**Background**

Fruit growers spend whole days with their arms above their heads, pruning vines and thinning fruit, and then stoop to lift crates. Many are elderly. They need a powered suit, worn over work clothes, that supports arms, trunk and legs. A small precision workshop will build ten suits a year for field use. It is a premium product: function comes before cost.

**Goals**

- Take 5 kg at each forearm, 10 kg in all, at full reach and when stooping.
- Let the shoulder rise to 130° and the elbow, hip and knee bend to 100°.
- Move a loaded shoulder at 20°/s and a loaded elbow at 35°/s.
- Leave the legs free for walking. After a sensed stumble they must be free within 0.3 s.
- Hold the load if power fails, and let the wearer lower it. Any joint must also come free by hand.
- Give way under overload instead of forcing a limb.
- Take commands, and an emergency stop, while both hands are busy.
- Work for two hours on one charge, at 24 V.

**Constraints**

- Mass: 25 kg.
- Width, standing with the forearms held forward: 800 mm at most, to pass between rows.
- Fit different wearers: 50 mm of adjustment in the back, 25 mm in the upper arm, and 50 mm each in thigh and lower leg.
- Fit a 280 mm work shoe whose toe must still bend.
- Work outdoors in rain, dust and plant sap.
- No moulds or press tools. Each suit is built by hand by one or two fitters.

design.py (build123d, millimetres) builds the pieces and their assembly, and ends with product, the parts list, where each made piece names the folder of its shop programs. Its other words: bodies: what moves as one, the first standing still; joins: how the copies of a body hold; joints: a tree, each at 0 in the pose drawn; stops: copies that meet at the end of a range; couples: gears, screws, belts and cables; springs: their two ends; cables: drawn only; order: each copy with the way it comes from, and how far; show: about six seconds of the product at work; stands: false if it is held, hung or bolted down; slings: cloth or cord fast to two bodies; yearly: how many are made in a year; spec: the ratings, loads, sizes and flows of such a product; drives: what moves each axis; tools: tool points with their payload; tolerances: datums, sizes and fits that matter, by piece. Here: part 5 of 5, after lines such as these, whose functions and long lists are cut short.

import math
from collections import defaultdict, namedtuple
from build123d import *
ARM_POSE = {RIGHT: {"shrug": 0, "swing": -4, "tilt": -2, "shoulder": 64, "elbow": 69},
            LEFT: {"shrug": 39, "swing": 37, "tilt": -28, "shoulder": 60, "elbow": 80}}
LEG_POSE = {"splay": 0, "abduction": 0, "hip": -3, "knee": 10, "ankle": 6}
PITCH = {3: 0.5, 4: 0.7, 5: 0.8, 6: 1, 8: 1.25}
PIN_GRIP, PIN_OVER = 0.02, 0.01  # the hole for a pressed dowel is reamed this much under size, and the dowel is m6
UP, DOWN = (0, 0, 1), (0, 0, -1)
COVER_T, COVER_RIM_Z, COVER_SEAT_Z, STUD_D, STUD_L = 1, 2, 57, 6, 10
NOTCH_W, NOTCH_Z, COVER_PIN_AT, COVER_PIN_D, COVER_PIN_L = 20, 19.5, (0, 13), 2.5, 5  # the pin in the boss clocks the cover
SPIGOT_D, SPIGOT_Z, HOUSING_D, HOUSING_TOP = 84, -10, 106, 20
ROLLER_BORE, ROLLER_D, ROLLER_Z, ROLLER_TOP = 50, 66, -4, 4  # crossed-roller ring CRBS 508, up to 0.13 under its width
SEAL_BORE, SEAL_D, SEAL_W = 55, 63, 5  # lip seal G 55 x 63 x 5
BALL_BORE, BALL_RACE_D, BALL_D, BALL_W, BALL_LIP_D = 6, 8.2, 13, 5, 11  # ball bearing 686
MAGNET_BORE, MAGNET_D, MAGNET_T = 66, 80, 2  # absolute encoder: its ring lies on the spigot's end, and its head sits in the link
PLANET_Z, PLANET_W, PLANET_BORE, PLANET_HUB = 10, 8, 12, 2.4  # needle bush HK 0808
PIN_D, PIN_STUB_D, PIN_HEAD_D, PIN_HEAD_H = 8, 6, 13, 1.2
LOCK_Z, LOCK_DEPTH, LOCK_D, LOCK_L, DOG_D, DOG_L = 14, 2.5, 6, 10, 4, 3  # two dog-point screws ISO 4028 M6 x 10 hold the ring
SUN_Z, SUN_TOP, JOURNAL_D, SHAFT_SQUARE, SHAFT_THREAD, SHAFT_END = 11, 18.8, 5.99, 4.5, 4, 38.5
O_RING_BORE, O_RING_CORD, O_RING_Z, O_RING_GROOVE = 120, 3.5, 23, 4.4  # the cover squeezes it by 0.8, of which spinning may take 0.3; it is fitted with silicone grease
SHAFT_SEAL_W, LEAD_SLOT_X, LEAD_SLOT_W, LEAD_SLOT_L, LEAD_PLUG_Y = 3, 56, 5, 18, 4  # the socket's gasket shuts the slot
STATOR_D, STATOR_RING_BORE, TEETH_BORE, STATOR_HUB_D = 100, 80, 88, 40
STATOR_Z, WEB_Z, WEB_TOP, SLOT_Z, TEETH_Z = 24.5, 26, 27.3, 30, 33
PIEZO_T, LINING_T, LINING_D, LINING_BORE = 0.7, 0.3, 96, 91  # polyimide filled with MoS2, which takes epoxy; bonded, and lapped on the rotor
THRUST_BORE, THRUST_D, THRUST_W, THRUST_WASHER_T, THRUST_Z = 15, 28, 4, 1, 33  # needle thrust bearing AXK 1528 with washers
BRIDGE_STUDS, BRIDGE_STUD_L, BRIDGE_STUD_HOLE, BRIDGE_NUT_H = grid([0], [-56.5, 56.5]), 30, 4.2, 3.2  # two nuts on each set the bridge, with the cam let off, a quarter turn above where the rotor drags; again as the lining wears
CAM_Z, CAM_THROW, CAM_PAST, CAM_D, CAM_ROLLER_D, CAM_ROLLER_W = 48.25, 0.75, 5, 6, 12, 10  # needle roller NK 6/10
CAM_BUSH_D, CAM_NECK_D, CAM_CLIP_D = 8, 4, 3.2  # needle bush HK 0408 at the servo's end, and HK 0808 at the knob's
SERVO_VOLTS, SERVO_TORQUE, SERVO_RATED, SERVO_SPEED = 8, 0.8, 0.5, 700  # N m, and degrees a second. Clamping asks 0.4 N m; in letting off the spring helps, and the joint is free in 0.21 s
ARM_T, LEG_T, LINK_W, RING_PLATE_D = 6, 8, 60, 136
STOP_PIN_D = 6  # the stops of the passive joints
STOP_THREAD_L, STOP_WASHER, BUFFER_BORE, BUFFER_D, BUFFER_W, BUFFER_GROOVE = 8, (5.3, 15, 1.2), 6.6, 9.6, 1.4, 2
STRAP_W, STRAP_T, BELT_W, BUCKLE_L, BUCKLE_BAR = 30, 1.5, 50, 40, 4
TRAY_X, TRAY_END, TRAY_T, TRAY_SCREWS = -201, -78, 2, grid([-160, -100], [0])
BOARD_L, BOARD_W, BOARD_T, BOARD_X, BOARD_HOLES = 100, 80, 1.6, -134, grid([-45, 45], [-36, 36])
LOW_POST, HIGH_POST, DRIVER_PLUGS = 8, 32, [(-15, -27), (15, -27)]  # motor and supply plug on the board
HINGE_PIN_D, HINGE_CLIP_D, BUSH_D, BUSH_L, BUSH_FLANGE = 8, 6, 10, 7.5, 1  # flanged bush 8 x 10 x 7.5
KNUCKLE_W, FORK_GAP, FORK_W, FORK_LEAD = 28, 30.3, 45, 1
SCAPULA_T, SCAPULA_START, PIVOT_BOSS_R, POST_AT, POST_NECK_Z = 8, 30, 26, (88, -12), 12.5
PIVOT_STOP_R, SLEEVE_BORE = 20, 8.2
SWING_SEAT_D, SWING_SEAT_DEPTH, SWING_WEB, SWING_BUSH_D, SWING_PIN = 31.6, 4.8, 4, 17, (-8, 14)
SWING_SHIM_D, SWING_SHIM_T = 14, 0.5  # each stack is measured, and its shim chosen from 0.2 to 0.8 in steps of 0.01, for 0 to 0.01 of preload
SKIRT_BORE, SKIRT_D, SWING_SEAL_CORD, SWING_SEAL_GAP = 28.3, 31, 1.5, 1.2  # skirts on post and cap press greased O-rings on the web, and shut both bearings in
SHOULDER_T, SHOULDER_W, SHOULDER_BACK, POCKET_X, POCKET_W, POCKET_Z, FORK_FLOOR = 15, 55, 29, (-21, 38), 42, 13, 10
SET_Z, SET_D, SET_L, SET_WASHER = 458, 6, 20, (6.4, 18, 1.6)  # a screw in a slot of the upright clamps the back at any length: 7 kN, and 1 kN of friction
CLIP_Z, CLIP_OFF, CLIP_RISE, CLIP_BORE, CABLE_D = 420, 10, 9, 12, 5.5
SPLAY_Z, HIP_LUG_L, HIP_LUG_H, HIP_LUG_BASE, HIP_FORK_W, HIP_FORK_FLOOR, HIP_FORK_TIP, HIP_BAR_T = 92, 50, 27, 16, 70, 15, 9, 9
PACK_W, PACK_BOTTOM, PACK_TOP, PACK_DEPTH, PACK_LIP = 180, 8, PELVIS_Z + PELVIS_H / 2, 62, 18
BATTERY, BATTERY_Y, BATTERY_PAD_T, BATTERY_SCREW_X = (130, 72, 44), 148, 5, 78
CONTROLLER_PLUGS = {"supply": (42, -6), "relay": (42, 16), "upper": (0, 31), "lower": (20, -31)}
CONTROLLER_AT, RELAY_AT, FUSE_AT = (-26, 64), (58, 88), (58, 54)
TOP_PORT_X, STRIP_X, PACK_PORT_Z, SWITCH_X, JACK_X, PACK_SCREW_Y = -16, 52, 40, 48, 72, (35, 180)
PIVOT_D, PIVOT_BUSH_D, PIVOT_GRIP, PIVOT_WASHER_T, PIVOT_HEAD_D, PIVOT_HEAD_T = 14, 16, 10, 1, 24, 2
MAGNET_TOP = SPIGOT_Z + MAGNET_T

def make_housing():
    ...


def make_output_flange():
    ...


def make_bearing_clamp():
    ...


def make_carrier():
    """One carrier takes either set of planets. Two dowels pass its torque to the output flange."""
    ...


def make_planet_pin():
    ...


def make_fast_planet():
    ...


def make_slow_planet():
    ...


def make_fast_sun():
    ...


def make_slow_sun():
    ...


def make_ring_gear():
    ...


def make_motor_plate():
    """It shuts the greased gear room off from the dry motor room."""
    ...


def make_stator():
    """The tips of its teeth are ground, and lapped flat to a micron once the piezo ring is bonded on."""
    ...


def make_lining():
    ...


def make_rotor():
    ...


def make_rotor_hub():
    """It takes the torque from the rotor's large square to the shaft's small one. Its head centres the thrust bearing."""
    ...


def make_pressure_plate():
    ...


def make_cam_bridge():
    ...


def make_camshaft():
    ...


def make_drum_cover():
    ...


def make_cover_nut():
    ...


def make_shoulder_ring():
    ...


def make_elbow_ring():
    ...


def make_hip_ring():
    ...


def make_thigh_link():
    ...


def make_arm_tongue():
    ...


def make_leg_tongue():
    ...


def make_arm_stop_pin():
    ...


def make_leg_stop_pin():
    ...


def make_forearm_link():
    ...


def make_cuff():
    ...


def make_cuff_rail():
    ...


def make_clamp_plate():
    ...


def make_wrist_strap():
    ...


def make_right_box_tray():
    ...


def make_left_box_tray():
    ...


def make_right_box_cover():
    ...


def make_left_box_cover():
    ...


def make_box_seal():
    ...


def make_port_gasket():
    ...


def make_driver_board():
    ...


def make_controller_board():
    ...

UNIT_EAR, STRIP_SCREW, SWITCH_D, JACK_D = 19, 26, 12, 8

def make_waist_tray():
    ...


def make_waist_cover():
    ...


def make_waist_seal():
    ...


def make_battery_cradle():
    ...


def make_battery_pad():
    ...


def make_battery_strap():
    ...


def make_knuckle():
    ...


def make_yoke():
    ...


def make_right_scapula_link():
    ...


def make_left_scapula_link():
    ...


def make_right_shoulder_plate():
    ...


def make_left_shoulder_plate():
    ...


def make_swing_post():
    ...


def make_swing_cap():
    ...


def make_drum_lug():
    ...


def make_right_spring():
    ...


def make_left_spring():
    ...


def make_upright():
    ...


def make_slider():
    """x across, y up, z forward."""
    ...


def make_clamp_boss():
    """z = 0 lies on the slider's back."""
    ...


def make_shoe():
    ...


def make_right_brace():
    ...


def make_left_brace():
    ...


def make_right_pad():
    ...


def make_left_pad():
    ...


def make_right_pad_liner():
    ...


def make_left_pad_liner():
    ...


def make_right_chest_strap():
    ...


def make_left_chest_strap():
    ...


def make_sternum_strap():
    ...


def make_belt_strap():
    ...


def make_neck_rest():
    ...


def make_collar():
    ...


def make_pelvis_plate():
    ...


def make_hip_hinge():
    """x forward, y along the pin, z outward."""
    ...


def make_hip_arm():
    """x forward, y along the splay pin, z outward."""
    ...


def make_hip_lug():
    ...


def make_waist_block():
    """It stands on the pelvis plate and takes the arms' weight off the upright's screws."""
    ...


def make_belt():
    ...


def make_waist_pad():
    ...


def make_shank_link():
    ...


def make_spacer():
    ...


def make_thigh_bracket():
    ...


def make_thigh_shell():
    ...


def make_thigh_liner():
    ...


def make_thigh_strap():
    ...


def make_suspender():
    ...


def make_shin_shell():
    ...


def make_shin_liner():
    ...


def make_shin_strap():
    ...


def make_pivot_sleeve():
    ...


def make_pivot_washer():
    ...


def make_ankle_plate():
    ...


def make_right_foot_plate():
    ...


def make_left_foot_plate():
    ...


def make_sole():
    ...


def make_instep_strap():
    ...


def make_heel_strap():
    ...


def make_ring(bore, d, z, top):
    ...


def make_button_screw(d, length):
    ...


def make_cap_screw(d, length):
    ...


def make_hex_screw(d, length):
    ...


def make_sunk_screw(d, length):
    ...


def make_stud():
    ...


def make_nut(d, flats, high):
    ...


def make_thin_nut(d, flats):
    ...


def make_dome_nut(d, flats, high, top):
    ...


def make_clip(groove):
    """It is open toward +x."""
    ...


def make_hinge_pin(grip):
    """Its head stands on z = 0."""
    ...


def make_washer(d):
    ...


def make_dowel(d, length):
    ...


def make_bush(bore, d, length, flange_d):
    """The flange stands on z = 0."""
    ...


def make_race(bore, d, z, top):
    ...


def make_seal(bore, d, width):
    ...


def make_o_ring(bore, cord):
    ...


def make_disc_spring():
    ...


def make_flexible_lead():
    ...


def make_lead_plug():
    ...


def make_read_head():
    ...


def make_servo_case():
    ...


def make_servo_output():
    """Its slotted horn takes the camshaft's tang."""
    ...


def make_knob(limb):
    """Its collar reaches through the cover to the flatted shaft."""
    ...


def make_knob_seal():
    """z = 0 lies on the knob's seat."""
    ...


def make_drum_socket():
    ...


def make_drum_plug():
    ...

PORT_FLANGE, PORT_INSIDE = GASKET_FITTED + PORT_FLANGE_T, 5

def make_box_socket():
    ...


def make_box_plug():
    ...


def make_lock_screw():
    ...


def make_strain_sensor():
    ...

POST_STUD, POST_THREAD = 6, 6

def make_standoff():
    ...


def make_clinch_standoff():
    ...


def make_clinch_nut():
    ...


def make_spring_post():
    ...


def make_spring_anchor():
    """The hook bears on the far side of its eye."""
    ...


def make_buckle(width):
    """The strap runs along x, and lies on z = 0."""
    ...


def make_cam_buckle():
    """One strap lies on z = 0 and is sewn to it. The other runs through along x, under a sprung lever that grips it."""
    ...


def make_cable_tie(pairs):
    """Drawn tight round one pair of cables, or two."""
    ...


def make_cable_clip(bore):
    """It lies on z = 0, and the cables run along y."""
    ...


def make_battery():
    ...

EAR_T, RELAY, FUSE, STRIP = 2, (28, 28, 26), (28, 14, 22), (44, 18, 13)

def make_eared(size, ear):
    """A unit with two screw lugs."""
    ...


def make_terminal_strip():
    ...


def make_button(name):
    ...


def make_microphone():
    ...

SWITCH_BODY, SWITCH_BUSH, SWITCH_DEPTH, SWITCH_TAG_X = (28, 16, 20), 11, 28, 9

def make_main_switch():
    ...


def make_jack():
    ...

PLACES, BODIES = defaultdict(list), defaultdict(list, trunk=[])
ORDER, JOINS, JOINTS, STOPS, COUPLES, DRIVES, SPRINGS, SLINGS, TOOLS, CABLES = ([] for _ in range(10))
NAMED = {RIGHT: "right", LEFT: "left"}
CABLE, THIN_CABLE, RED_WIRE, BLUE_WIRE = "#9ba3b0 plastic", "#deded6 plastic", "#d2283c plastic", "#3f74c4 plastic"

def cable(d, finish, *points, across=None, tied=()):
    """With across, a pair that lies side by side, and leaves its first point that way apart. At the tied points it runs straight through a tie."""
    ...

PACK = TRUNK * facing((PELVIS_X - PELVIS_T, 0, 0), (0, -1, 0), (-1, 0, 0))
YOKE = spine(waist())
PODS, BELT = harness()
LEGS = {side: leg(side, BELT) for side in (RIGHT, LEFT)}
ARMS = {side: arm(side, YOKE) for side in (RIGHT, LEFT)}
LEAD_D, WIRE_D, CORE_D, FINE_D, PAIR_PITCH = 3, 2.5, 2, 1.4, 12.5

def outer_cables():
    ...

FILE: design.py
def waist_wiring():
    inside = lambda d, finish, *points: cable(d, finish, *(("trunk", PACK, *point) for point in points))
    rise, fall, lane = (0, 1, 0), (0, -1, 0), PACK_DEPTH - 6
    battery = lambda x: ((x, BATTERY_Y - BATTERY[1] / 2, PACK_PORT_Z), fall)
    fuse = lambda x, way: ((FUSE_AT[0] + x, FUSE_AT[1], TRAY_T + FUSE[2]), way)
    relay = lambda x, y, way: ((RELAY_AT[0] + x, RELAY_AT[1] + y, TRAY_T + RELAY[2]), way)
    switch = lambda x, way: ((SWITCH_X + x, PACK_BOTTOM + TRAY_T + SWITCH_DEPTH, PACK_PORT_Z), way)
    board = lambda name, way, off=0: ((CONTROLLER_AT[0] + CONTROLLER_PLUGS[name][0], CONTROLLER_AT[1] + CONTROLLER_PLUGS[name][1] + off, TRAY_T + LOW_POST + BOARD_T), way)
    bottom = lambda x: ((x, PACK_BOTTOM + PORT_INSIDE, PACK_PORT_Z), fall)
    top = lambda x: [((x, BATTERY_Y - 24, lane), rise), ((x, BATTERY_Y + 32, lane), rise), ((x, PACK_TOP - PORT_INSIDE, PACK_PORT_Z + 4), (0, 1, -0.8))]
    inside(WIRE_D, RED_WIRE, battery(56), ((70, 70, 44),), fuse(8, DOWN))
    inside(WIRE_D, RED_WIRE, fuse(-6, UP), switch(SWITCH_TAG_X, fall))
    inside(WIRE_D, RED_WIRE, switch(-SWITCH_TAG_X, rise), ((44, 58, 44),), relay(-6, -8, DOWN))
    inside(WIRE_D, RED_WIRE, relay(-10, -8, UP), ((32, 66, 42),), board("supply", DOWN, -2))
    inside(WIRE_D, BLUE_WIRE, battery(8), ((10, 78, 38),), board("supply", DOWN, 2))
    inside(WIRE_D, CABLE, relay(-10, 4, UP), ((32, 84, 42),), board("relay", DOWN))
    inside(WIRE_D, RED_WIRE, relay(0, 8, UP), ((36, 100, 52),), *top(TOP_PORT_X + 14))
    inside(WIRE_D, RED_WIRE, relay(4, 0, UP), ((44, 62, 54),), ((16, 36, 46),), bottom(14))
    inside(WIRE_D, BLUE_WIRE, battery(0), ((-4, 98, 49), UP), *top(TOP_PORT_X + 6))
    inside(WIRE_D, BLUE_WIRE, battery(-8), bottom(6))
    inside(LEAD_D, CABLE, board("upper", UP), *top(TOP_PORT_X - 10))
    inside(LEAD_D, CABLE, board("lower", UP), bottom(-6))
    inside(LEAD_D, CABLE, battery(44), ((62, 70, 54),), ((JACK_X, PACK_BOTTOM + 13, PACK_PORT_Z), fall))


outer_cables()
waist_wiring()


# ================================================================ the product
def copies(name, piece):
    return [place * piece for place in PLACES[name]]


if __name__ == "__main__":
    assembly = Compound(children=[
        *copies("Pelvis plate", make_pelvis_plate()),  # Pelvis plate
        *copies("Upright", make_upright()),  # Upright
        *copies("Waist tray", make_waist_tray()),  # Waist tray
        *copies("Clinch standoff", make_clinch_standoff()),  # Clinch standoff
        *copies("Clinch nut", make_clinch_nut()),  # Clinch nut
        *copies("Waist block", make_waist_block()),  # Waist block
        *copies("Port gasket", make_port_gasket()),  # Port gasket
        *copies("Box socket", make_box_socket()),  # Box socket
        *copies("Box plug", make_box_plug()),  # Box plug
        *copies("Terminal strip", make_terminal_strip()),  # Terminal strip
        *copies("Main switch", make_main_switch()),  # Main switch
        *copies("Switch nut", make_thin_nut(SWITCH_D, 18)),  # Switch nut
        *copies("Charge jack", make_jack()),  # Charge jack
        *copies("Jack nut", make_thin_nut(JACK_D, 13)),  # Jack nut
        *copies("Relay", make_eared(RELAY, UNIT_EAR)),  # Relay
        *copies("Fuse", make_eared(FUSE, UNIT_EAR)),  # Fuse
        *copies("Controller board", make_controller_board()),  # Controller board
        *copies("Battery cradle", make_battery_cradle()),  # Battery cradle
        *copies("Battery pad", make_battery_pad()),  # Battery pad
        *copies("Battery", make_battery()),  # Battery
        *copies("Battery strap", make_battery_strap()),  # Battery strap
        *copies("Waist cover", make_waist_cover()),  # Waist cover
        *copies("Waist seal", make_waist_seal()),  # Waist seal
        *copies("Cable clip", make_cable_clip(CLIP_BORE)),  # Cable clip
        *copies("Slider", make_slider()),  # Slider
        *copies("Shoe", make_shoe()),  # Shoe
        *copies("Clamp boss", make_clamp_boss()),  # Clamp boss
        *copies("Large washer", make_ring(*SET_WASHER[:2], 0, SET_WASHER[2])),  # Large washer
        *copies("Setting screw", make_cap_screw(SET_D, SET_L)),  # Setting screw
        *copies("Yoke", make_yoke()),  # Yoke
        *copies("Right brace", make_right_brace()),  # Right brace
        *copies("Left brace", make_left_brace()),  # Left brace
        *copies("Right pad", make_right_pad()),  # Right pad
        *copies("Right pad liner", make_right_pad_liner()),  # Right pad liner
        *copies("Stop button", make_button("Stop button")),  # Stop button
        *copies("Left pad", make_left_pad()),  # Left pad
        *copies("Left pad liner", make_left_pad_liner()),  # Left pad liner
        *copies("Microphone", make_microphone()),  # Microphone
        *copies("Release button", make_button("Release button")),  # Release button
        *copies("Dome nut", make_dome_nut(4, 7, 3.2, 8)),  # Dome nut
        *copies("Neck rest", make_neck_rest()),  # Neck rest
        *copies("Collar", make_collar()),  # Collar
        *copies("Belt", make_belt()),  # Belt
        *copies("Waist pad", make_waist_pad()),  # Waist pad
        *copies("Belt buckle", make_buckle(BELT_W)),  # Belt buckle
        *copies("Belt strap", make_belt_strap()),  # Belt strap
        *copies("Cam buckle", make_cam_buckle()),  # Cam buckle
        *copies("Right chest strap", make_right_chest_strap()),  # Right chest strap
        *copies("Left chest strap", make_left_chest_strap()),  # Left chest strap
        *copies("Sternum strap", make_sternum_strap()),  # Sternum strap
        *copies("Suspender", make_suspender()),  # Suspender
        *copies("Hip hinge", make_hip_hinge()),  # Hip hinge
        *copies("Hip arm", make_hip_arm()),  # Hip arm
        *copies("Hip lug", make_hip_lug()),  # Hip lug
        *copies("Hinge pin 8x45", make_hinge_pin(FORK_W)),  # Hinge pin 8x45
        *copies("Hinge pin 8x55", make_hinge_pin(SHOULDER_W)),  # Hinge pin 8x55
        *copies("Hinge pin 8x70", make_hinge_pin(HIP_FORK_W)),  # Hinge pin 8x70
        *copies("Hinge clip", make_clip(HINGE_CLIP_D)),  # Hinge clip
        *copies("Housing", make_housing()),  # Housing
        *copies("Output seal", make_seal(SEAL_BORE, SEAL_D, SEAL_W)),  # Output seal
        *copies("Roller outer ring", make_race(59, ROLLER_D, ROLLER_Z, ROLLER_TOP)),  # Roller outer ring
        *copies("Roller inner ring", make_race(ROLLER_BORE, 57, ROLLER_Z, ROLLER_TOP)),  # Roller inner ring
        *copies("Bearing clamp", make_bearing_clamp()),  # Bearing clamp
        *copies("Output flange", make_output_flange()),  # Output flange
        *copies("Carrier", make_carrier()),  # Carrier
        *copies("Ball bearing outer ring", make_ring(BALL_RACE_D + 0.1, BALL_D, 0, BALL_W)),  # Ball bearing outer ring
        *copies("Ball bearing inner ring", make_ring(BALL_BORE, BALL_RACE_D, 0, BALL_W)),  # Ball bearing inner ring
        *copies("Slow planet", make_slow_planet()),  # Slow planet
        *copies("Needle bush", make_race(PIN_D + 0.03, PLANET_BORE, 0, PLANET_W)),  # Needle bush
        *copies("Planet pin", make_planet_pin()),  # Planet pin
        *copies("Ring gear", make_ring_gear()),  # Ring gear
        *copies("Slow sun shaft", make_slow_sun()),  # Slow sun shaft
        *copies("Motor plate", make_motor_plate()),  # Motor plate
        *copies("Shaft seal", make_seal(BALL_BORE, BALL_D, SHAFT_SEAL_W)),  # Shaft seal
        *copies("O-ring", make_o_ring(O_RING_BORE, O_RING_CORD)),  # O-ring
        *copies("Drum socket", make_drum_socket()),  # Drum socket
        *copies("Stator", make_stator()),  # Stator
        *copies("Piezo ring", make_ring(STATOR_RING_BORE, STATOR_D, WEB_Z - PIEZO_T, WEB_Z)),  # Piezo ring
        *copies("Flexible lead", make_flexible_lead()),  # Flexible lead
        *copies("Lead plug", make_lead_plug()),  # Lead plug
        *copies("Friction lining", make_lining()),  # Friction lining
        *copies("Rotor", make_rotor()),  # Rotor
        *copies("Rotor hub", make_rotor_hub()),  # Rotor hub
        *copies("Magnet ring", make_ring(MAGNET_BORE, MAGNET_D, SPIGOT_Z, MAGNET_TOP)),  # Magnet ring
        *copies("Rotor nut", make_thin_nut(SHAFT_THREAD, 7)),  # Rotor nut
        *copies("Thrust washer", make_ring(THRUST_BORE, THRUST_D, 0, THRUST_WASHER_T)),  # Thrust washer
        *copies("Thrust cage", make_ring(THRUST_BORE, THRUST_D, THRUST_WASHER_T, THRUST_W - THRUST_WASHER_T)),  # Thrust cage
        *copies("Disc spring", make_disc_spring()),  # Disc spring
        *copies("Pressure plate", make_pressure_plate()),  # Pressure plate
        *copies("Cam bridge", make_cam_bridge()),  # Cam bridge
        *copies("Bridge nut", make_nut(4, 7, BRIDGE_NUT_H)),  # Bridge nut
        *copies("Cover stud", make_stud()),  # Cover stud
        *copies("Small needle bush", make_race(CAM_NECK_D + 0.03, CAM_BUSH_D, 0, PLANET_W)),  # Small needle bush
        *copies("Cam roller", make_race(CAM_D + 0.03, CAM_ROLLER_D, 0, CAM_ROLLER_W)),  # Cam roller
        *copies("Camshaft", make_camshaft()),  # Camshaft
        *copies("Camshaft clip", make_clip(CAM_CLIP_D)),  # Camshaft clip
        *copies("Servo case", make_servo_case()),  # Servo case
        *copies("Servo output", make_servo_output()),  # Servo output
        *copies("Leg knob", make_knob("Leg")),  # Leg knob
        *copies("Arm knob", make_knob("Arm")),  # Arm knob
        *copies("Knob seal", make_knob_seal()),  # Knob seal
        *copies("Read head", make_read_head()),  # Read head
        *copies("Drum cover", make_drum_cover()),  # Drum cover
        *copies("Cover nut", make_cover_nut()),  # Cover nut
        *copies("Drum plug", make_drum_plug()),  # Drum plug
        *copies("Hip ring", make_hip_ring()),  # Hip ring
        *copies("Leg tongue", make_leg_tongue()),  # Leg tongue
        *copies("Strain sensor", make_strain_sensor()),  # Strain sensor
        *copies("Stop pin", make_dowel(STOP_PIN_D + PIN_OVER, 16)),  # Stop pin
        *copies("Leg stop pin", make_leg_stop_pin()),  # Leg stop pin
        *copies("Arm stop pin", make_arm_stop_pin()),  # Arm stop pin
        *copies("Stop washer", make_ring(*STOP_WASHER[:2], 0, STOP_WASHER[2])),  # Stop washer
        *copies("Buffer", make_ring(BUFFER_BORE, BUFFER_D, -BUFFER_W / 2, BUFFER_W / 2)),  # Buffer
        *copies("Knuckle", make_knuckle()),  # Knuckle
        *copies("Hinge bush", make_bush(HINGE_PIN_D, BUSH_D, BUSH_L, 15)),  # Hinge bush
        *copies("Thigh link", make_thigh_link()),  # Thigh link
        *copies("Shank link", make_shank_link()),  # Shank link
        *copies("Pivot washer", make_pivot_washer()),  # Pivot washer
        *copies("Right foot plate", make_right_foot_plate()),  # Right foot plate
        *copies("Sole", make_sole()),  # Sole
        *copies("Ankle plate", make_ankle_plate()),  # Ankle plate
        *copies("Pivot bush", make_bush(PIVOT_D, PIVOT_BUSH_D, PIVOT_GRIP, 22)),  # Pivot bush
        *copies("Instep strap", make_instep_strap()),  # Instep strap
        *copies("Heel strap", make_heel_strap()),  # Heel strap
        *copies("Pivot sleeve", make_pivot_sleeve()),  # Pivot sleeve
        *copies("Right box tray", make_right_box_tray()),  # Right box tray
        *copies("Driver board", make_driver_board()),  # Driver board
        *copies("Standoff", make_standoff()),  # Standoff
        *copies("Right box cover", make_right_box_cover()),  # Right box cover
        *copies("Box seal", make_box_seal()),  # Box seal
        *copies("Spacer", make_spacer()),  # Spacer
        *copies("Thigh bracket", make_thigh_bracket()),  # Thigh bracket
        *copies("Thigh shell", make_thigh_shell()),  # Thigh shell
        *copies("Thigh liner", make_thigh_liner()),  # Thigh liner
        *copies("Thigh strap", make_thigh_strap()),  # Thigh strap
        *copies("Buckle", make_buckle(STRAP_W)),  # Buckle
        *copies("Shin shell", make_shin_shell()),  # Shin shell
        *copies("Shin liner", make_shin_liner()),  # Shin liner
        *copies("Shin strap", make_shin_strap()),  # Shin strap
        *copies("Left foot plate", make_left_foot_plate()),  # Left foot plate
        *copies("Left box tray", make_left_box_tray()),  # Left box tray
        *copies("Left box cover", make_left_box_cover()),  # Left box cover
        *copies("Right scapula link", make_right_scapula_link()),  # Right scapula link
        *copies("Left scapula link", make_left_scapula_link()),  # Left scapula link
        *copies("Spring post", make_spring_post()),  # Spring post
        *copies("Long stop pin", make_dowel(STOP_PIN_D + PIN_OVER, SWING_PIN[1] - SWING_PIN[0])),  # Long stop pin
        *copies("Swing post", make_swing_post()),  # Swing post
        *copies("Right shoulder plate", make_right_shoulder_plate()),  # Right shoulder plate
        *copies("Left shoulder plate", make_left_shoulder_plate()),  # Left shoulder plate
        *copies("Swing bush", make_race(THRUST_BORE + 0.04, SWING_BUSH_D, 0, SWING_WEB)),  # Swing bush
        *copies("Swing seal", make_o_ring(THRUST_D, SWING_SEAL_CORD)),  # Swing seal
        *copies("Swing shim", make_ring(SLEEVE_BORE, SWING_SHIM_D, 0, SWING_SHIM_T)),  # Swing shim
        *copies("Swing cap", make_swing_cap()),  # Swing cap
        *copies("Lock screw", make_lock_screw()),  # Lock screw
        *copies("Shoulder ring", make_shoulder_ring()),  # Shoulder ring
        *copies("Arm tongue", make_arm_tongue()),  # Arm tongue
        *copies("Drum lug", make_drum_lug()),  # Drum lug
        *copies("Spring anchor", make_spring_anchor()),  # Spring anchor
        *copies("Fast planet", make_fast_planet()),  # Fast planet
        *copies("Fast sun shaft", make_fast_sun()),  # Fast sun shaft
        *copies("Elbow ring", make_elbow_ring()),  # Elbow ring
        *copies("Forearm link", make_forearm_link()),  # Forearm link
        *copies("Cuff", make_cuff()),  # Cuff
        *copies("Cuff rail", make_cuff_rail()),  # Cuff rail
        *copies("Clamp plate", make_clamp_plate()),  # Clamp plate
        *copies("Wrist strap", make_wrist_strap()),  # Wrist strap
        *copies("Right spring", make_right_spring()),  # Right spring
        *copies("Left spring", make_left_spring()),  # Left spring
        *copies("Cable tie", make_cable_tie(1)),  # Cable tie
        *copies("Wide cable tie", make_cable_tie(2)),  # Wide cable tie
        *copies("Button screw M3x5", make_button_screw(3, 5)),  # Button screw M3x5
        *copies("Button screw M3x6", make_button_screw(3, 6)),  # Button screw M3x6
        *copies("Button screw M3x8", make_button_screw(3, 8)),  # Button screw M3x8
        *copies("Button screw M4x6", make_button_screw(4, 6)),  # Button screw M4x6
        *copies("Button screw M4x8", make_button_screw(4, 8)),  # Button screw M4x8
        *copies("Button screw M4x10", make_button_screw(4, 10)),  # Button screw M4x10
        *copies("Button screw M4x14", make_button_screw(4, 14)),  # Button screw M4x14
        *copies("Button screw M5x8", make_button_screw(5, 8)),  # Button screw M5x8
        *copies("Button screw M5x10", make_button_screw(5, 10)),  # Button screw M5x10
        *copies("Button screw M5x12", make_button_screw(5, 12)),  # Button screw M5x12
        *copies("Button screw M5x16", make_button_screw(5, 16)),  # Button screw M5x16
        *copies("Button screw M5x20", make_button_screw(5, 20)),  # Button screw M5x20
        *copies("Button screw M5x25", make_button_screw(5, 25)),  # Button screw M5x25
        *copies("Button screw M8x22", make_button_screw(8, 22)),  # Button screw M8x22
        *copies("Cap screw M4x14", make_cap_screw(4, 14)),  # Cap screw M4x14
        *copies("Cap screw M4x16", make_cap_screw(4, 16)),  # Cap screw M4x16
        *copies("Hex screw M4x30", make_hex_screw(4, BRIDGE_STUD_L)),  # Hex screw M4x30
        *copies("Cap screw M5x35", make_cap_screw(5, 35)),  # Cap screw M5x35
        *copies("Cap screw M6x20", make_cap_screw(6, 20)),  # Cap screw M6x20
        *copies("Dowel 2.5x5", make_dowel(COVER_PIN_D, COVER_PIN_L)),  # Dowel 2.5x5
        *copies("Dowel 4x10", make_dowel(4, 10)),  # Dowel 4x10
        *copies("Dowel 5x12", make_dowel(5, 12)),  # Dowel 5x12
        *copies("Dowel 6x10", make_dowel(6, 10)),  # Dowel 6x10
        *copies("Sunk screw M3x10", make_sunk_screw(3, 10)),  # Sunk screw M3x10
        *copies("Sunk screw M5x12", make_sunk_screw(5, 12)),  # Sunk screw M5x12
        *copies("Sunk screw M5x20", make_sunk_screw(5, 20)),  # Sunk screw M5x20
        *copies("Sunk screw M8x35", make_sunk_screw(8, 35)),  # Sunk screw M8x35
        *copies("Washer M4", make_washer(4)),  # Washer M4
        *copies("Washer M5", make_washer(5)),  # Washer M5
    ])

ALLOY, STRONG_ALLOY, SHEET_ALLOY = "aluminium 6061-T6", "aluminium 7075-T6", "aluminium 5052-H32"
BLACK, SILVER, BRIGHT, GREY, GREEN = "#1c1c1f paint", "#d3d4d8 paint", "aluminium", "#b4b6c2 paint", "#0f9a6c plastic"
MADE = {  # material and finish: pieces
    (ALLOY, BLACK): ["Housing", "Shoulder ring", "Elbow ring", "Hip ring", "Thigh link", "Thigh shell", "Shin shell"],
    (STRONG_ALLOY, BLACK): ["Arm tongue", "Forearm link", "Shank link"],
    (ALLOY, BRIGHT): ["Motor plate", "Cam bridge", "Hip lug", "Yoke", "Upright", "Neck rest", "Pelvis plate", "Waist block", "Spacer", "Thigh bracket", "Ankle plate", "Clamp plate", "Right brace", "Left brace"],
    (STRONG_ALLOY, BRIGHT): ["Output flange", "Bearing clamp", "Carrier", "Rotor", "Leg tongue", "Knuckle", "Right scapula link", "Left scapula link",
                             "Right shoulder plate", "Left shoulder plate", "Drum lug", "Hip hinge", "Hip arm", "Slider"],
    (SHEET_ALLOY, SILVER): ["Drum cover"],
    (SHEET_ALLOY, GREY): ["Right box cover", "Left box cover", "Waist cover"],
    (SHEET_ALLOY, BRIGHT): ["Cuff", "Cuff rail", "Right box tray", "Left box tray", "Waist tray", "Battery cradle", "Right foot plate", "Left foot plate"],
    (ALLOY, "#f0ad1c paint"): ["Right pad", "Left pad"],
    ("case-hardening steel 16MnCr5", "steel"): ["Planet pin", "Fast planet", "Slow planet", "Fast sun shaft", "Slow sun shaft", "Camshaft", "Pressure plate"],
    ("alloy steel 42CrMo4", "steel"): ["Ring gear", "Pivot sleeve", "Swing post", "Swing cap", "Rotor hub", "Arm stop pin", "Leg stop pin"],
    ("stainless steel 303", "stainless steel"): ["Cover nut", "Clamp boss"],
    ("phosphor bronze", "bronze"): ["Stator"],
    ("spring steel", "blackened steel"): ["Right spring", "Left spring"],
    ("polyimide", "#4a4640 plastic"): ["Friction lining"],
    ("acetal (POM)", "white plastic"): ["Shoe", "Pivot washer"],
    ("foam", GREEN): ["Right pad liner", "Left pad liner", "Collar"],
    ("foam", "#2b2b2e plastic"): ["Thigh liner", "Shin liner", "Battery pad", "Box seal", "Waist seal"],
    ("foam", "#4fa6d2 plastic"): ["Waist pad"],
    ("fabric", "#19191b plastic"): ["Wrist strap", "Thigh strap", "Shin strap", "Battery strap"],
    ("fabric", GREEN): ["Belt", "Belt strap", "Right chest strap", "Left chest strap", "Sternum strap", "Suspender", "Instep strap", "Heel strap"],
    ("rubber", "black rubber"): ["Sole"],
    ("rubber EPDM", "black rubber"): ["Port gasket"],
    ("FR4", "green"): ["Driver board", "Controller board"]}


def thread(male, d, start, end, fine=None):
    return {"male": male, "d": d, "pitch": fine or PITCH[d], "from": [0, 0, start], "to": [0, 0, end]}


def unit(name, material, finish, grams, *threads):
    return {"bought": name, "material": material, "finish": finish, "grams": grams, **({"threads": list(threads)} if threads else {})}


ROLLER, THRUST = "crossed-roller bearing CRBS 508, 50 x 66 x 8", "needle thrust bearing AXK 1528 with two AS washers"
SERVO = f"flat coreless servo 30 x 10 x 28, {SERVO_VOLTS} V, {SERVO_TORQUE} N m, {SERVO_SPEED} degrees a second, 180 degrees between end stops"
BOUGHT = {
    "Ball bearing outer ring": {"bought": "BEARING 686"}, "Ball bearing inner ring": {"bought": "BEARING 686"},
    "Rotor nut": {"bought": f"ISO4035 M{SHAFT_THREAD}"}, "Bridge nut": {"bought": "ISO4032 M4"}, "Cover stud": {"bought": f"STUD M{STUD_D}x{STUD_L}", "finish": "stainless steel"},
    "Camshaft clip": {"bought": f"DIN6799 {CAM_CLIP_D}"}, "Hinge clip": {"bought": f"DIN6799 {HINGE_CLIP_D}"},
    "Jack nut": {"bought": f"ISO4035 M{JACK_D}x1"}, "Switch nut": {"bought": f"ISO4035 M{SWITCH_D}x0.75"},
    "Dome nut": {"bought": "DIN1587 M4", "finish": "stainless steel"}, "Clinch nut": {"bought": "CLINCH M3"}, "Clinch standoff": {"bought": f"STANDOFF M3x{TRAY_T + LOW_POST}"},
    "O-ring": {"bought": f"ORING {O_RING_BORE}x{O_RING_CORD}"}, "Swing seal": {"bought": f"ORING {THRUST_D}x{SWING_SEAL_CORD}"}, "Charge jack": {"bought": "JACK 5.5x2.1"},
    "Roller outer ring": unit(ROLLER, "bearing steel 100Cr6", "steel", 45), "Roller inner ring": unit(ROLLER, "bearing steel 100Cr6", "steel", 39),
    "Thrust cage": unit(THRUST, "bearing steel 100Cr6", "steel", 4), "Thrust washer": unit(THRUST, "bearing steel 100Cr6", "steel", 3),
    "Needle bush": unit("drawn-cup needle bearing HK 0808", "bearing steel 100Cr6", "steel", 3),
    "Small needle bush": unit("drawn-cup needle bearing HK 0408", "bearing steel 100Cr6", "steel", 1.6),
    "Cam roller": unit("needle bearing NK 6/10, 6 x 12 x 10", "bearing steel 100Cr6", "steel", 4.7),
    "Servo case": unit(SERVO, ALLOY, "black plastic", 24), "Servo output": unit(SERVO, "steel", "steel", 1.2),
    "Output seal": unit("lip seal G 55 x 63 x 5, NBR", "rubber NBR", "black rubber", 9),
    "Shaft seal": unit("shaft seal 6 x 13 x 3, NBR", "rubber NBR", "black rubber", 0.8),
    "Disc spring": unit("disc spring DIN 2093 B 25, 1.6 high when free", "spring steel", "blackened steel", 2.6),
    "Piezo ring": unit("hard PZT piezo ring 100 x 80 x 0.7, poled for nine waves, with feedback electrode, 130 V", "ceramic", "#c9c5b6 paint", 15),
    "Flexible lead": {**unit("polyimide flat lead, 6 ways, with thermistor", "PET", "#c47a1c plastic", 0.03), "flexible": True},
    "Lead plug": unit("keyed miniature plug, 6 ways, 250 V 1.5 A", "PBT-GF30", "white plastic", 0.3),
    "Magnet ring": unit("absolute magnetic encoder ring 80 x 66 x 2, two tracks", "steel", "blackened steel", 17),

    "Read head": unit("sealed absolute encoder read head, 5 V, pulse-width output", "PA6-GF30", "black plastic", 2),
    "Strain sensor": unit("knurled press-in strain sensor 20 mm with amplifier, 5 V", "stainless steel 304", "stainless steel", 22),
    "Drum socket": unit("keyed feed-through socket with gasket, 12 ways outside and 2 x 6 inside, 250 V 3 A", "PBT-GF30", "black plastic", 4),
    "Drum plug": unit("keyed, latching right-angle plug, sealed to IP67, 12 ways, 250 V 3 A", "PBT-GF30", "light grey plastic", 5),
    "Box socket": unit("keyed panel socket with potted contacts, sealed to IP67, 32 ways, 250 V 5 A", "PBT-GF30", "black plastic", 9),
    "Box plug": unit("keyed, latching plug with hood, face seal and cable glands, sealed to IP67, 32 ways, 250 V 5 A", "PBT-GF30", "dark grey plastic", 14),
    "Lock screw": unit(f"dog-point set screw ISO 4028 M{LOCK_D} x {LOCK_L}", "steel", "blackened steel", 1.5, thread(True, LOCK_D, LOCK_L, DOG_L)),
    "Setting screw": {"bought": f"ISO4762 M{SET_D}x{SET_L}", "finish": "stainless steel"},
    "Large washer": unit(f"large washer ISO 7093 M{SET_D}", "stainless steel 304", "stainless steel", 2.8),
    "Leg knob": unit("push-on wing knob 20 x 14 with long collar, for a flatted 6 mm shaft", "PA6-GF30", "#c0281e plastic", 4),
    "Arm knob": unit("push-on wing knob 20 x 7 with long collar, for a flatted 6 mm shaft", "PA6-GF30", "light grey plastic", 3),
    "Knob seal": unit("flanged sealing bush 10 x 12 x 4, NBR", "rubber NBR", "black rubber", 0.3),
    **{f"Hinge pin 8x{grip}": unit(f"headed clevis pin 8 x {grip}, grooved for an E-clip", "stainless steel 420", "stainless steel", round(0.39 * grip + 3)) for grip in (FORK_W, SHOULDER_W, HIP_FORK_W)},
    "Swing bush": unit("polymer plain bush 15 x 17 x 4", "PA6-GF30", "dark grey plastic", 0.3),
    "Long stop pin": unit("hardened dowel pin ISO 8734, 6 m6 x 22", "bearing steel 100Cr6", "steel", 4.8),
    "Stop pin": unit("hardened dowel pin ISO 8734, 6 m6 x 16", "bearing steel 100Cr6", "steel", 3.5),
    "Buffer": unit(f"square-section rubber ring {BUFFER_BORE} x {BUFFER_D} x {BUFFER_W}, 90 Shore A", "rubber NBR", "black rubber", 0.07),
    "Stop washer": unit("large washer ISO 7093 M5", "stainless steel 304", "stainless steel", 1.5),
    "Swing shim": unit(f"precision shim ring {SLEEVE_BORE} x {SWING_SHIM_D} x {SWING_SHIM_T}, chosen to fit in steps of 0.01", "stainless steel 304", "stainless steel", 0.4),
    "Hinge bush": unit("flanged plain bush 8 x 10 x 7.5, steel-backed, PTFE-lined", "steel", "steel", 2),
    "Pivot bush": unit("flanged polymer plain bush 14 x 16 x 10", "PA6-GF30", "dark grey plastic", 1),
    "Spring post": unit("spring anchor post M5", "stainless steel 303", "stainless steel", 5, thread(True, 5, 0, -SCAPULA_T)),
    "Spring anchor": unit("spring anchor with eye M5", "stainless steel 303", "stainless steel", 4, thread(True, 5, 0, -ARM_T)),
    "Buckle": unit("side-release buckle for 30 mm webbing", "acetal (POM)", "black plastic", 9),
    "Belt buckle": unit("side-release buckle for 50 mm webbing", "acetal (POM)", "black plastic", 18),
    "Cam buckle": unit("cam buckle for 30 mm webbing", "acetal (POM)", "black plastic", 16),
    "Cable clip": unit("screw-on cable clip", "PA6", "white plastic", 1),
    "Cable tie": unit("cable tie 4 x 100", "PA6", "white plastic", 0.4), "Wide cable tie": unit("cable tie 4 x 140", "PA6", "white plastic", 0.5),
    "Battery": unit("lithium-ion battery pack 24 V 150 Wh with protection board, thermistor and charge port", "ABS", "#27458f plastic", 900),
    "Main switch": unit("toggle switch 24 V 15 A", "PA6", "black plastic", 22, thread(True, SWITCH_D, SWITCH_BUSH, 0, 0.75)),
    "Relay": unit("power relay, coil 24 V 1.2 W, contact 30 A", "PA6", "black plastic", 35),
    "Fuse": unit("blade fuse 15 A in a screw-on holder", "PA6", "black plastic", 12),
    "Terminal strip": unit("terminal strip, 4 ways, 20 A", "PA6", "white plastic", 18),
    "Stop button": unit("latching stop button in a pod, 24 V 2 A", "PC", "#c0281e plastic", 30, thread(False, 4, 0, 7)),
    "Release button": unit("momentary mushroom button in a pod, 24 V 2 A", "PC", "black plastic", 30, thread(False, 4, 0, 7)),
    "Microphone": unit("electret microphone in a pod, 3.3 V", "ABS", "black plastic", 7, thread(False, 4, 0, 7)),
    "Standoff": unit(f"hexagon standoff M3 x {HIGH_POST}, male and female", ALLOY, BRIGHT, 2.2, thread(True, 3, 0, -POST_STUD), thread(False, 3, HIGH_POST, HIGH_POST - POST_THREAD))}
STANDARDS = {"Button screw": "ISO7380", "Cap screw": "ISO4762", "Hex screw": "ISO4017", "Sunk screw": "ISO10642", "Washer": "ISO7089", "Dowel": "ISO2338"}
PIECES = {name: {"folder": name.lower().replace(" ", "_"), "material": material, "finish": finish} for (material, finish), names in MADE.items() for name in names}
PIECES |= {name: bought for name, bought in BOUGHT.items() if name in PLACES}
PIECES |= {name: {"bought": name.replace(kind, standard), "finish": "stainless steel"} for name in PLACES for kind, standard in STANDARDS.items() if name.startswith(kind)}


DRAWN = {f"{NAMED[side]}_{joint}": value for side in NAMED for joint, value in (ARM_POSE[side] | LEG_POSE).items()}


def posed(seconds, **angles):
    return {"move": {name.replace("_", " "): value - DRAWN[name] for name, value in angles.items()}, "seconds": seconds}


product = {
    "name": "Powered farm-work suit",
    "yearly": 10,
    "pieces": PIECES,
    "bodies": dict(BODIES),
    "joins": JOINS,
    "joints": JOINTS,
    "stops": STOPS,
    "couples": COUPLES,
    "springs": SPRINGS,
    "slings": SLINGS,
    "drives": DRIVES,
    "tools": TOOLS,
    # Two dowels without play carry a drum's torque between each of these. Each pair is screwed together, reamed through, stamped with one number and kept together
    "tolerances": {"together": [["Carrier", "Output flange"], ["Hip ring", "Hip lug"], ["Shoulder ring", "Drum lug"]]},
    # The pack is charged through the jack, by its own charge port. Cables with several cores are drawn as one
    # 24 V logic (29.4 V when charged): battery, 15 A fuse, main switch; then the controller's 1 A fuse for itself, and a 3 A fuse each for arms and legs, 2 A with four servos running.
    # It reaches each box by a thin lead beside the bus cable, and stays on at a stop.
    # 24 V drive: from the main switch through the 30 A relay to both waist sockets, and by the supply cable to each box and each driver's 2.5 A fuse; 1.6 A a motor at its peak, 13 A in all.
    # 8 V: a 3 A converter for up to 36 V on each driver, from which the release servo draws 1.2 A as often as it is asked. 5 V: from the 8 V, for logic, read head and strain sensor, 80 mA.
    # 3.3 V: a regulator for up to 42 V on the controller, 60 mA, for its logic, tilt sensor and microphone.
    # 130 V at 25 kHz, two phases: from a driver's two bridges, series filters and transformers, by the drum's first cable, plug and flat lead to the piezo ring; 0.3 A a phase.
    # The phases, their own return and the feedback electrode float. A leak to any other circuit passes 0.6 mA, and the driver's monitor then shuts its bridges off.
    # Release servo and thermistor: by the drum's second cable to the same driver. Strain sensor and read head: each by its own lead to the box's plug.
    # Brakes: the motors' friction faces, which hold without power; each driver's servo output lets its brake off. Bus: RS-485 from the controller to all eight drivers.
    # Walking or a stumble: the drivers free hips and knees. A stop, a blown fuse or a flat pack moves no cam, so every joint that holds a load goes on holding it.
    # Release button: by its lead to the top socket, and by a core of the bus cable to each driver, where it switches in a 3.3 F reserve that nothing else draws on; it stays in for two seconds more.
    # While the drives are off and the wearer holds it, the arms' brakes ease off over three seconds, and at a second press the legs'; let go, they clamp again. Each knob does the same by hand.
    # Stop button: by its lead to the top socket, in series with the relay's coil and the controller's watchdog transistor. Microphone: by its lead to the controller, which also stops at a word.
    "cables": CABLES,
    "order": ORDER,
    "show": [posed(1.6, right_shoulder=97, right_elbow=88, left_shoulder=81, left_elbow=95, left_shrug=24, left_swing=20, left_tilt=-18, right_hip=28, right_knee=42, right_abduction=5),
             posed(1.6, right_shoulder=129, right_elbow=26, left_shoulder=113, left_elbow=34, right_shrug=14, right_swing=10, left_swing=12, left_tilt=-10, right_hip=-3, right_knee=10, right_abduction=0),
             posed(1.6, right_shoulder=97, right_elbow=88, left_shoulder=81, left_elbow=95, right_shrug=6, left_swing=20, left_tilt=-18, left_hip=28, left_knee=42, left_abduction=5),
             posed(1.6, **DRAWN)],
    "stands": False,
    "spec": {"grams": 25000, "volts": 24, "run_hours": 2}}
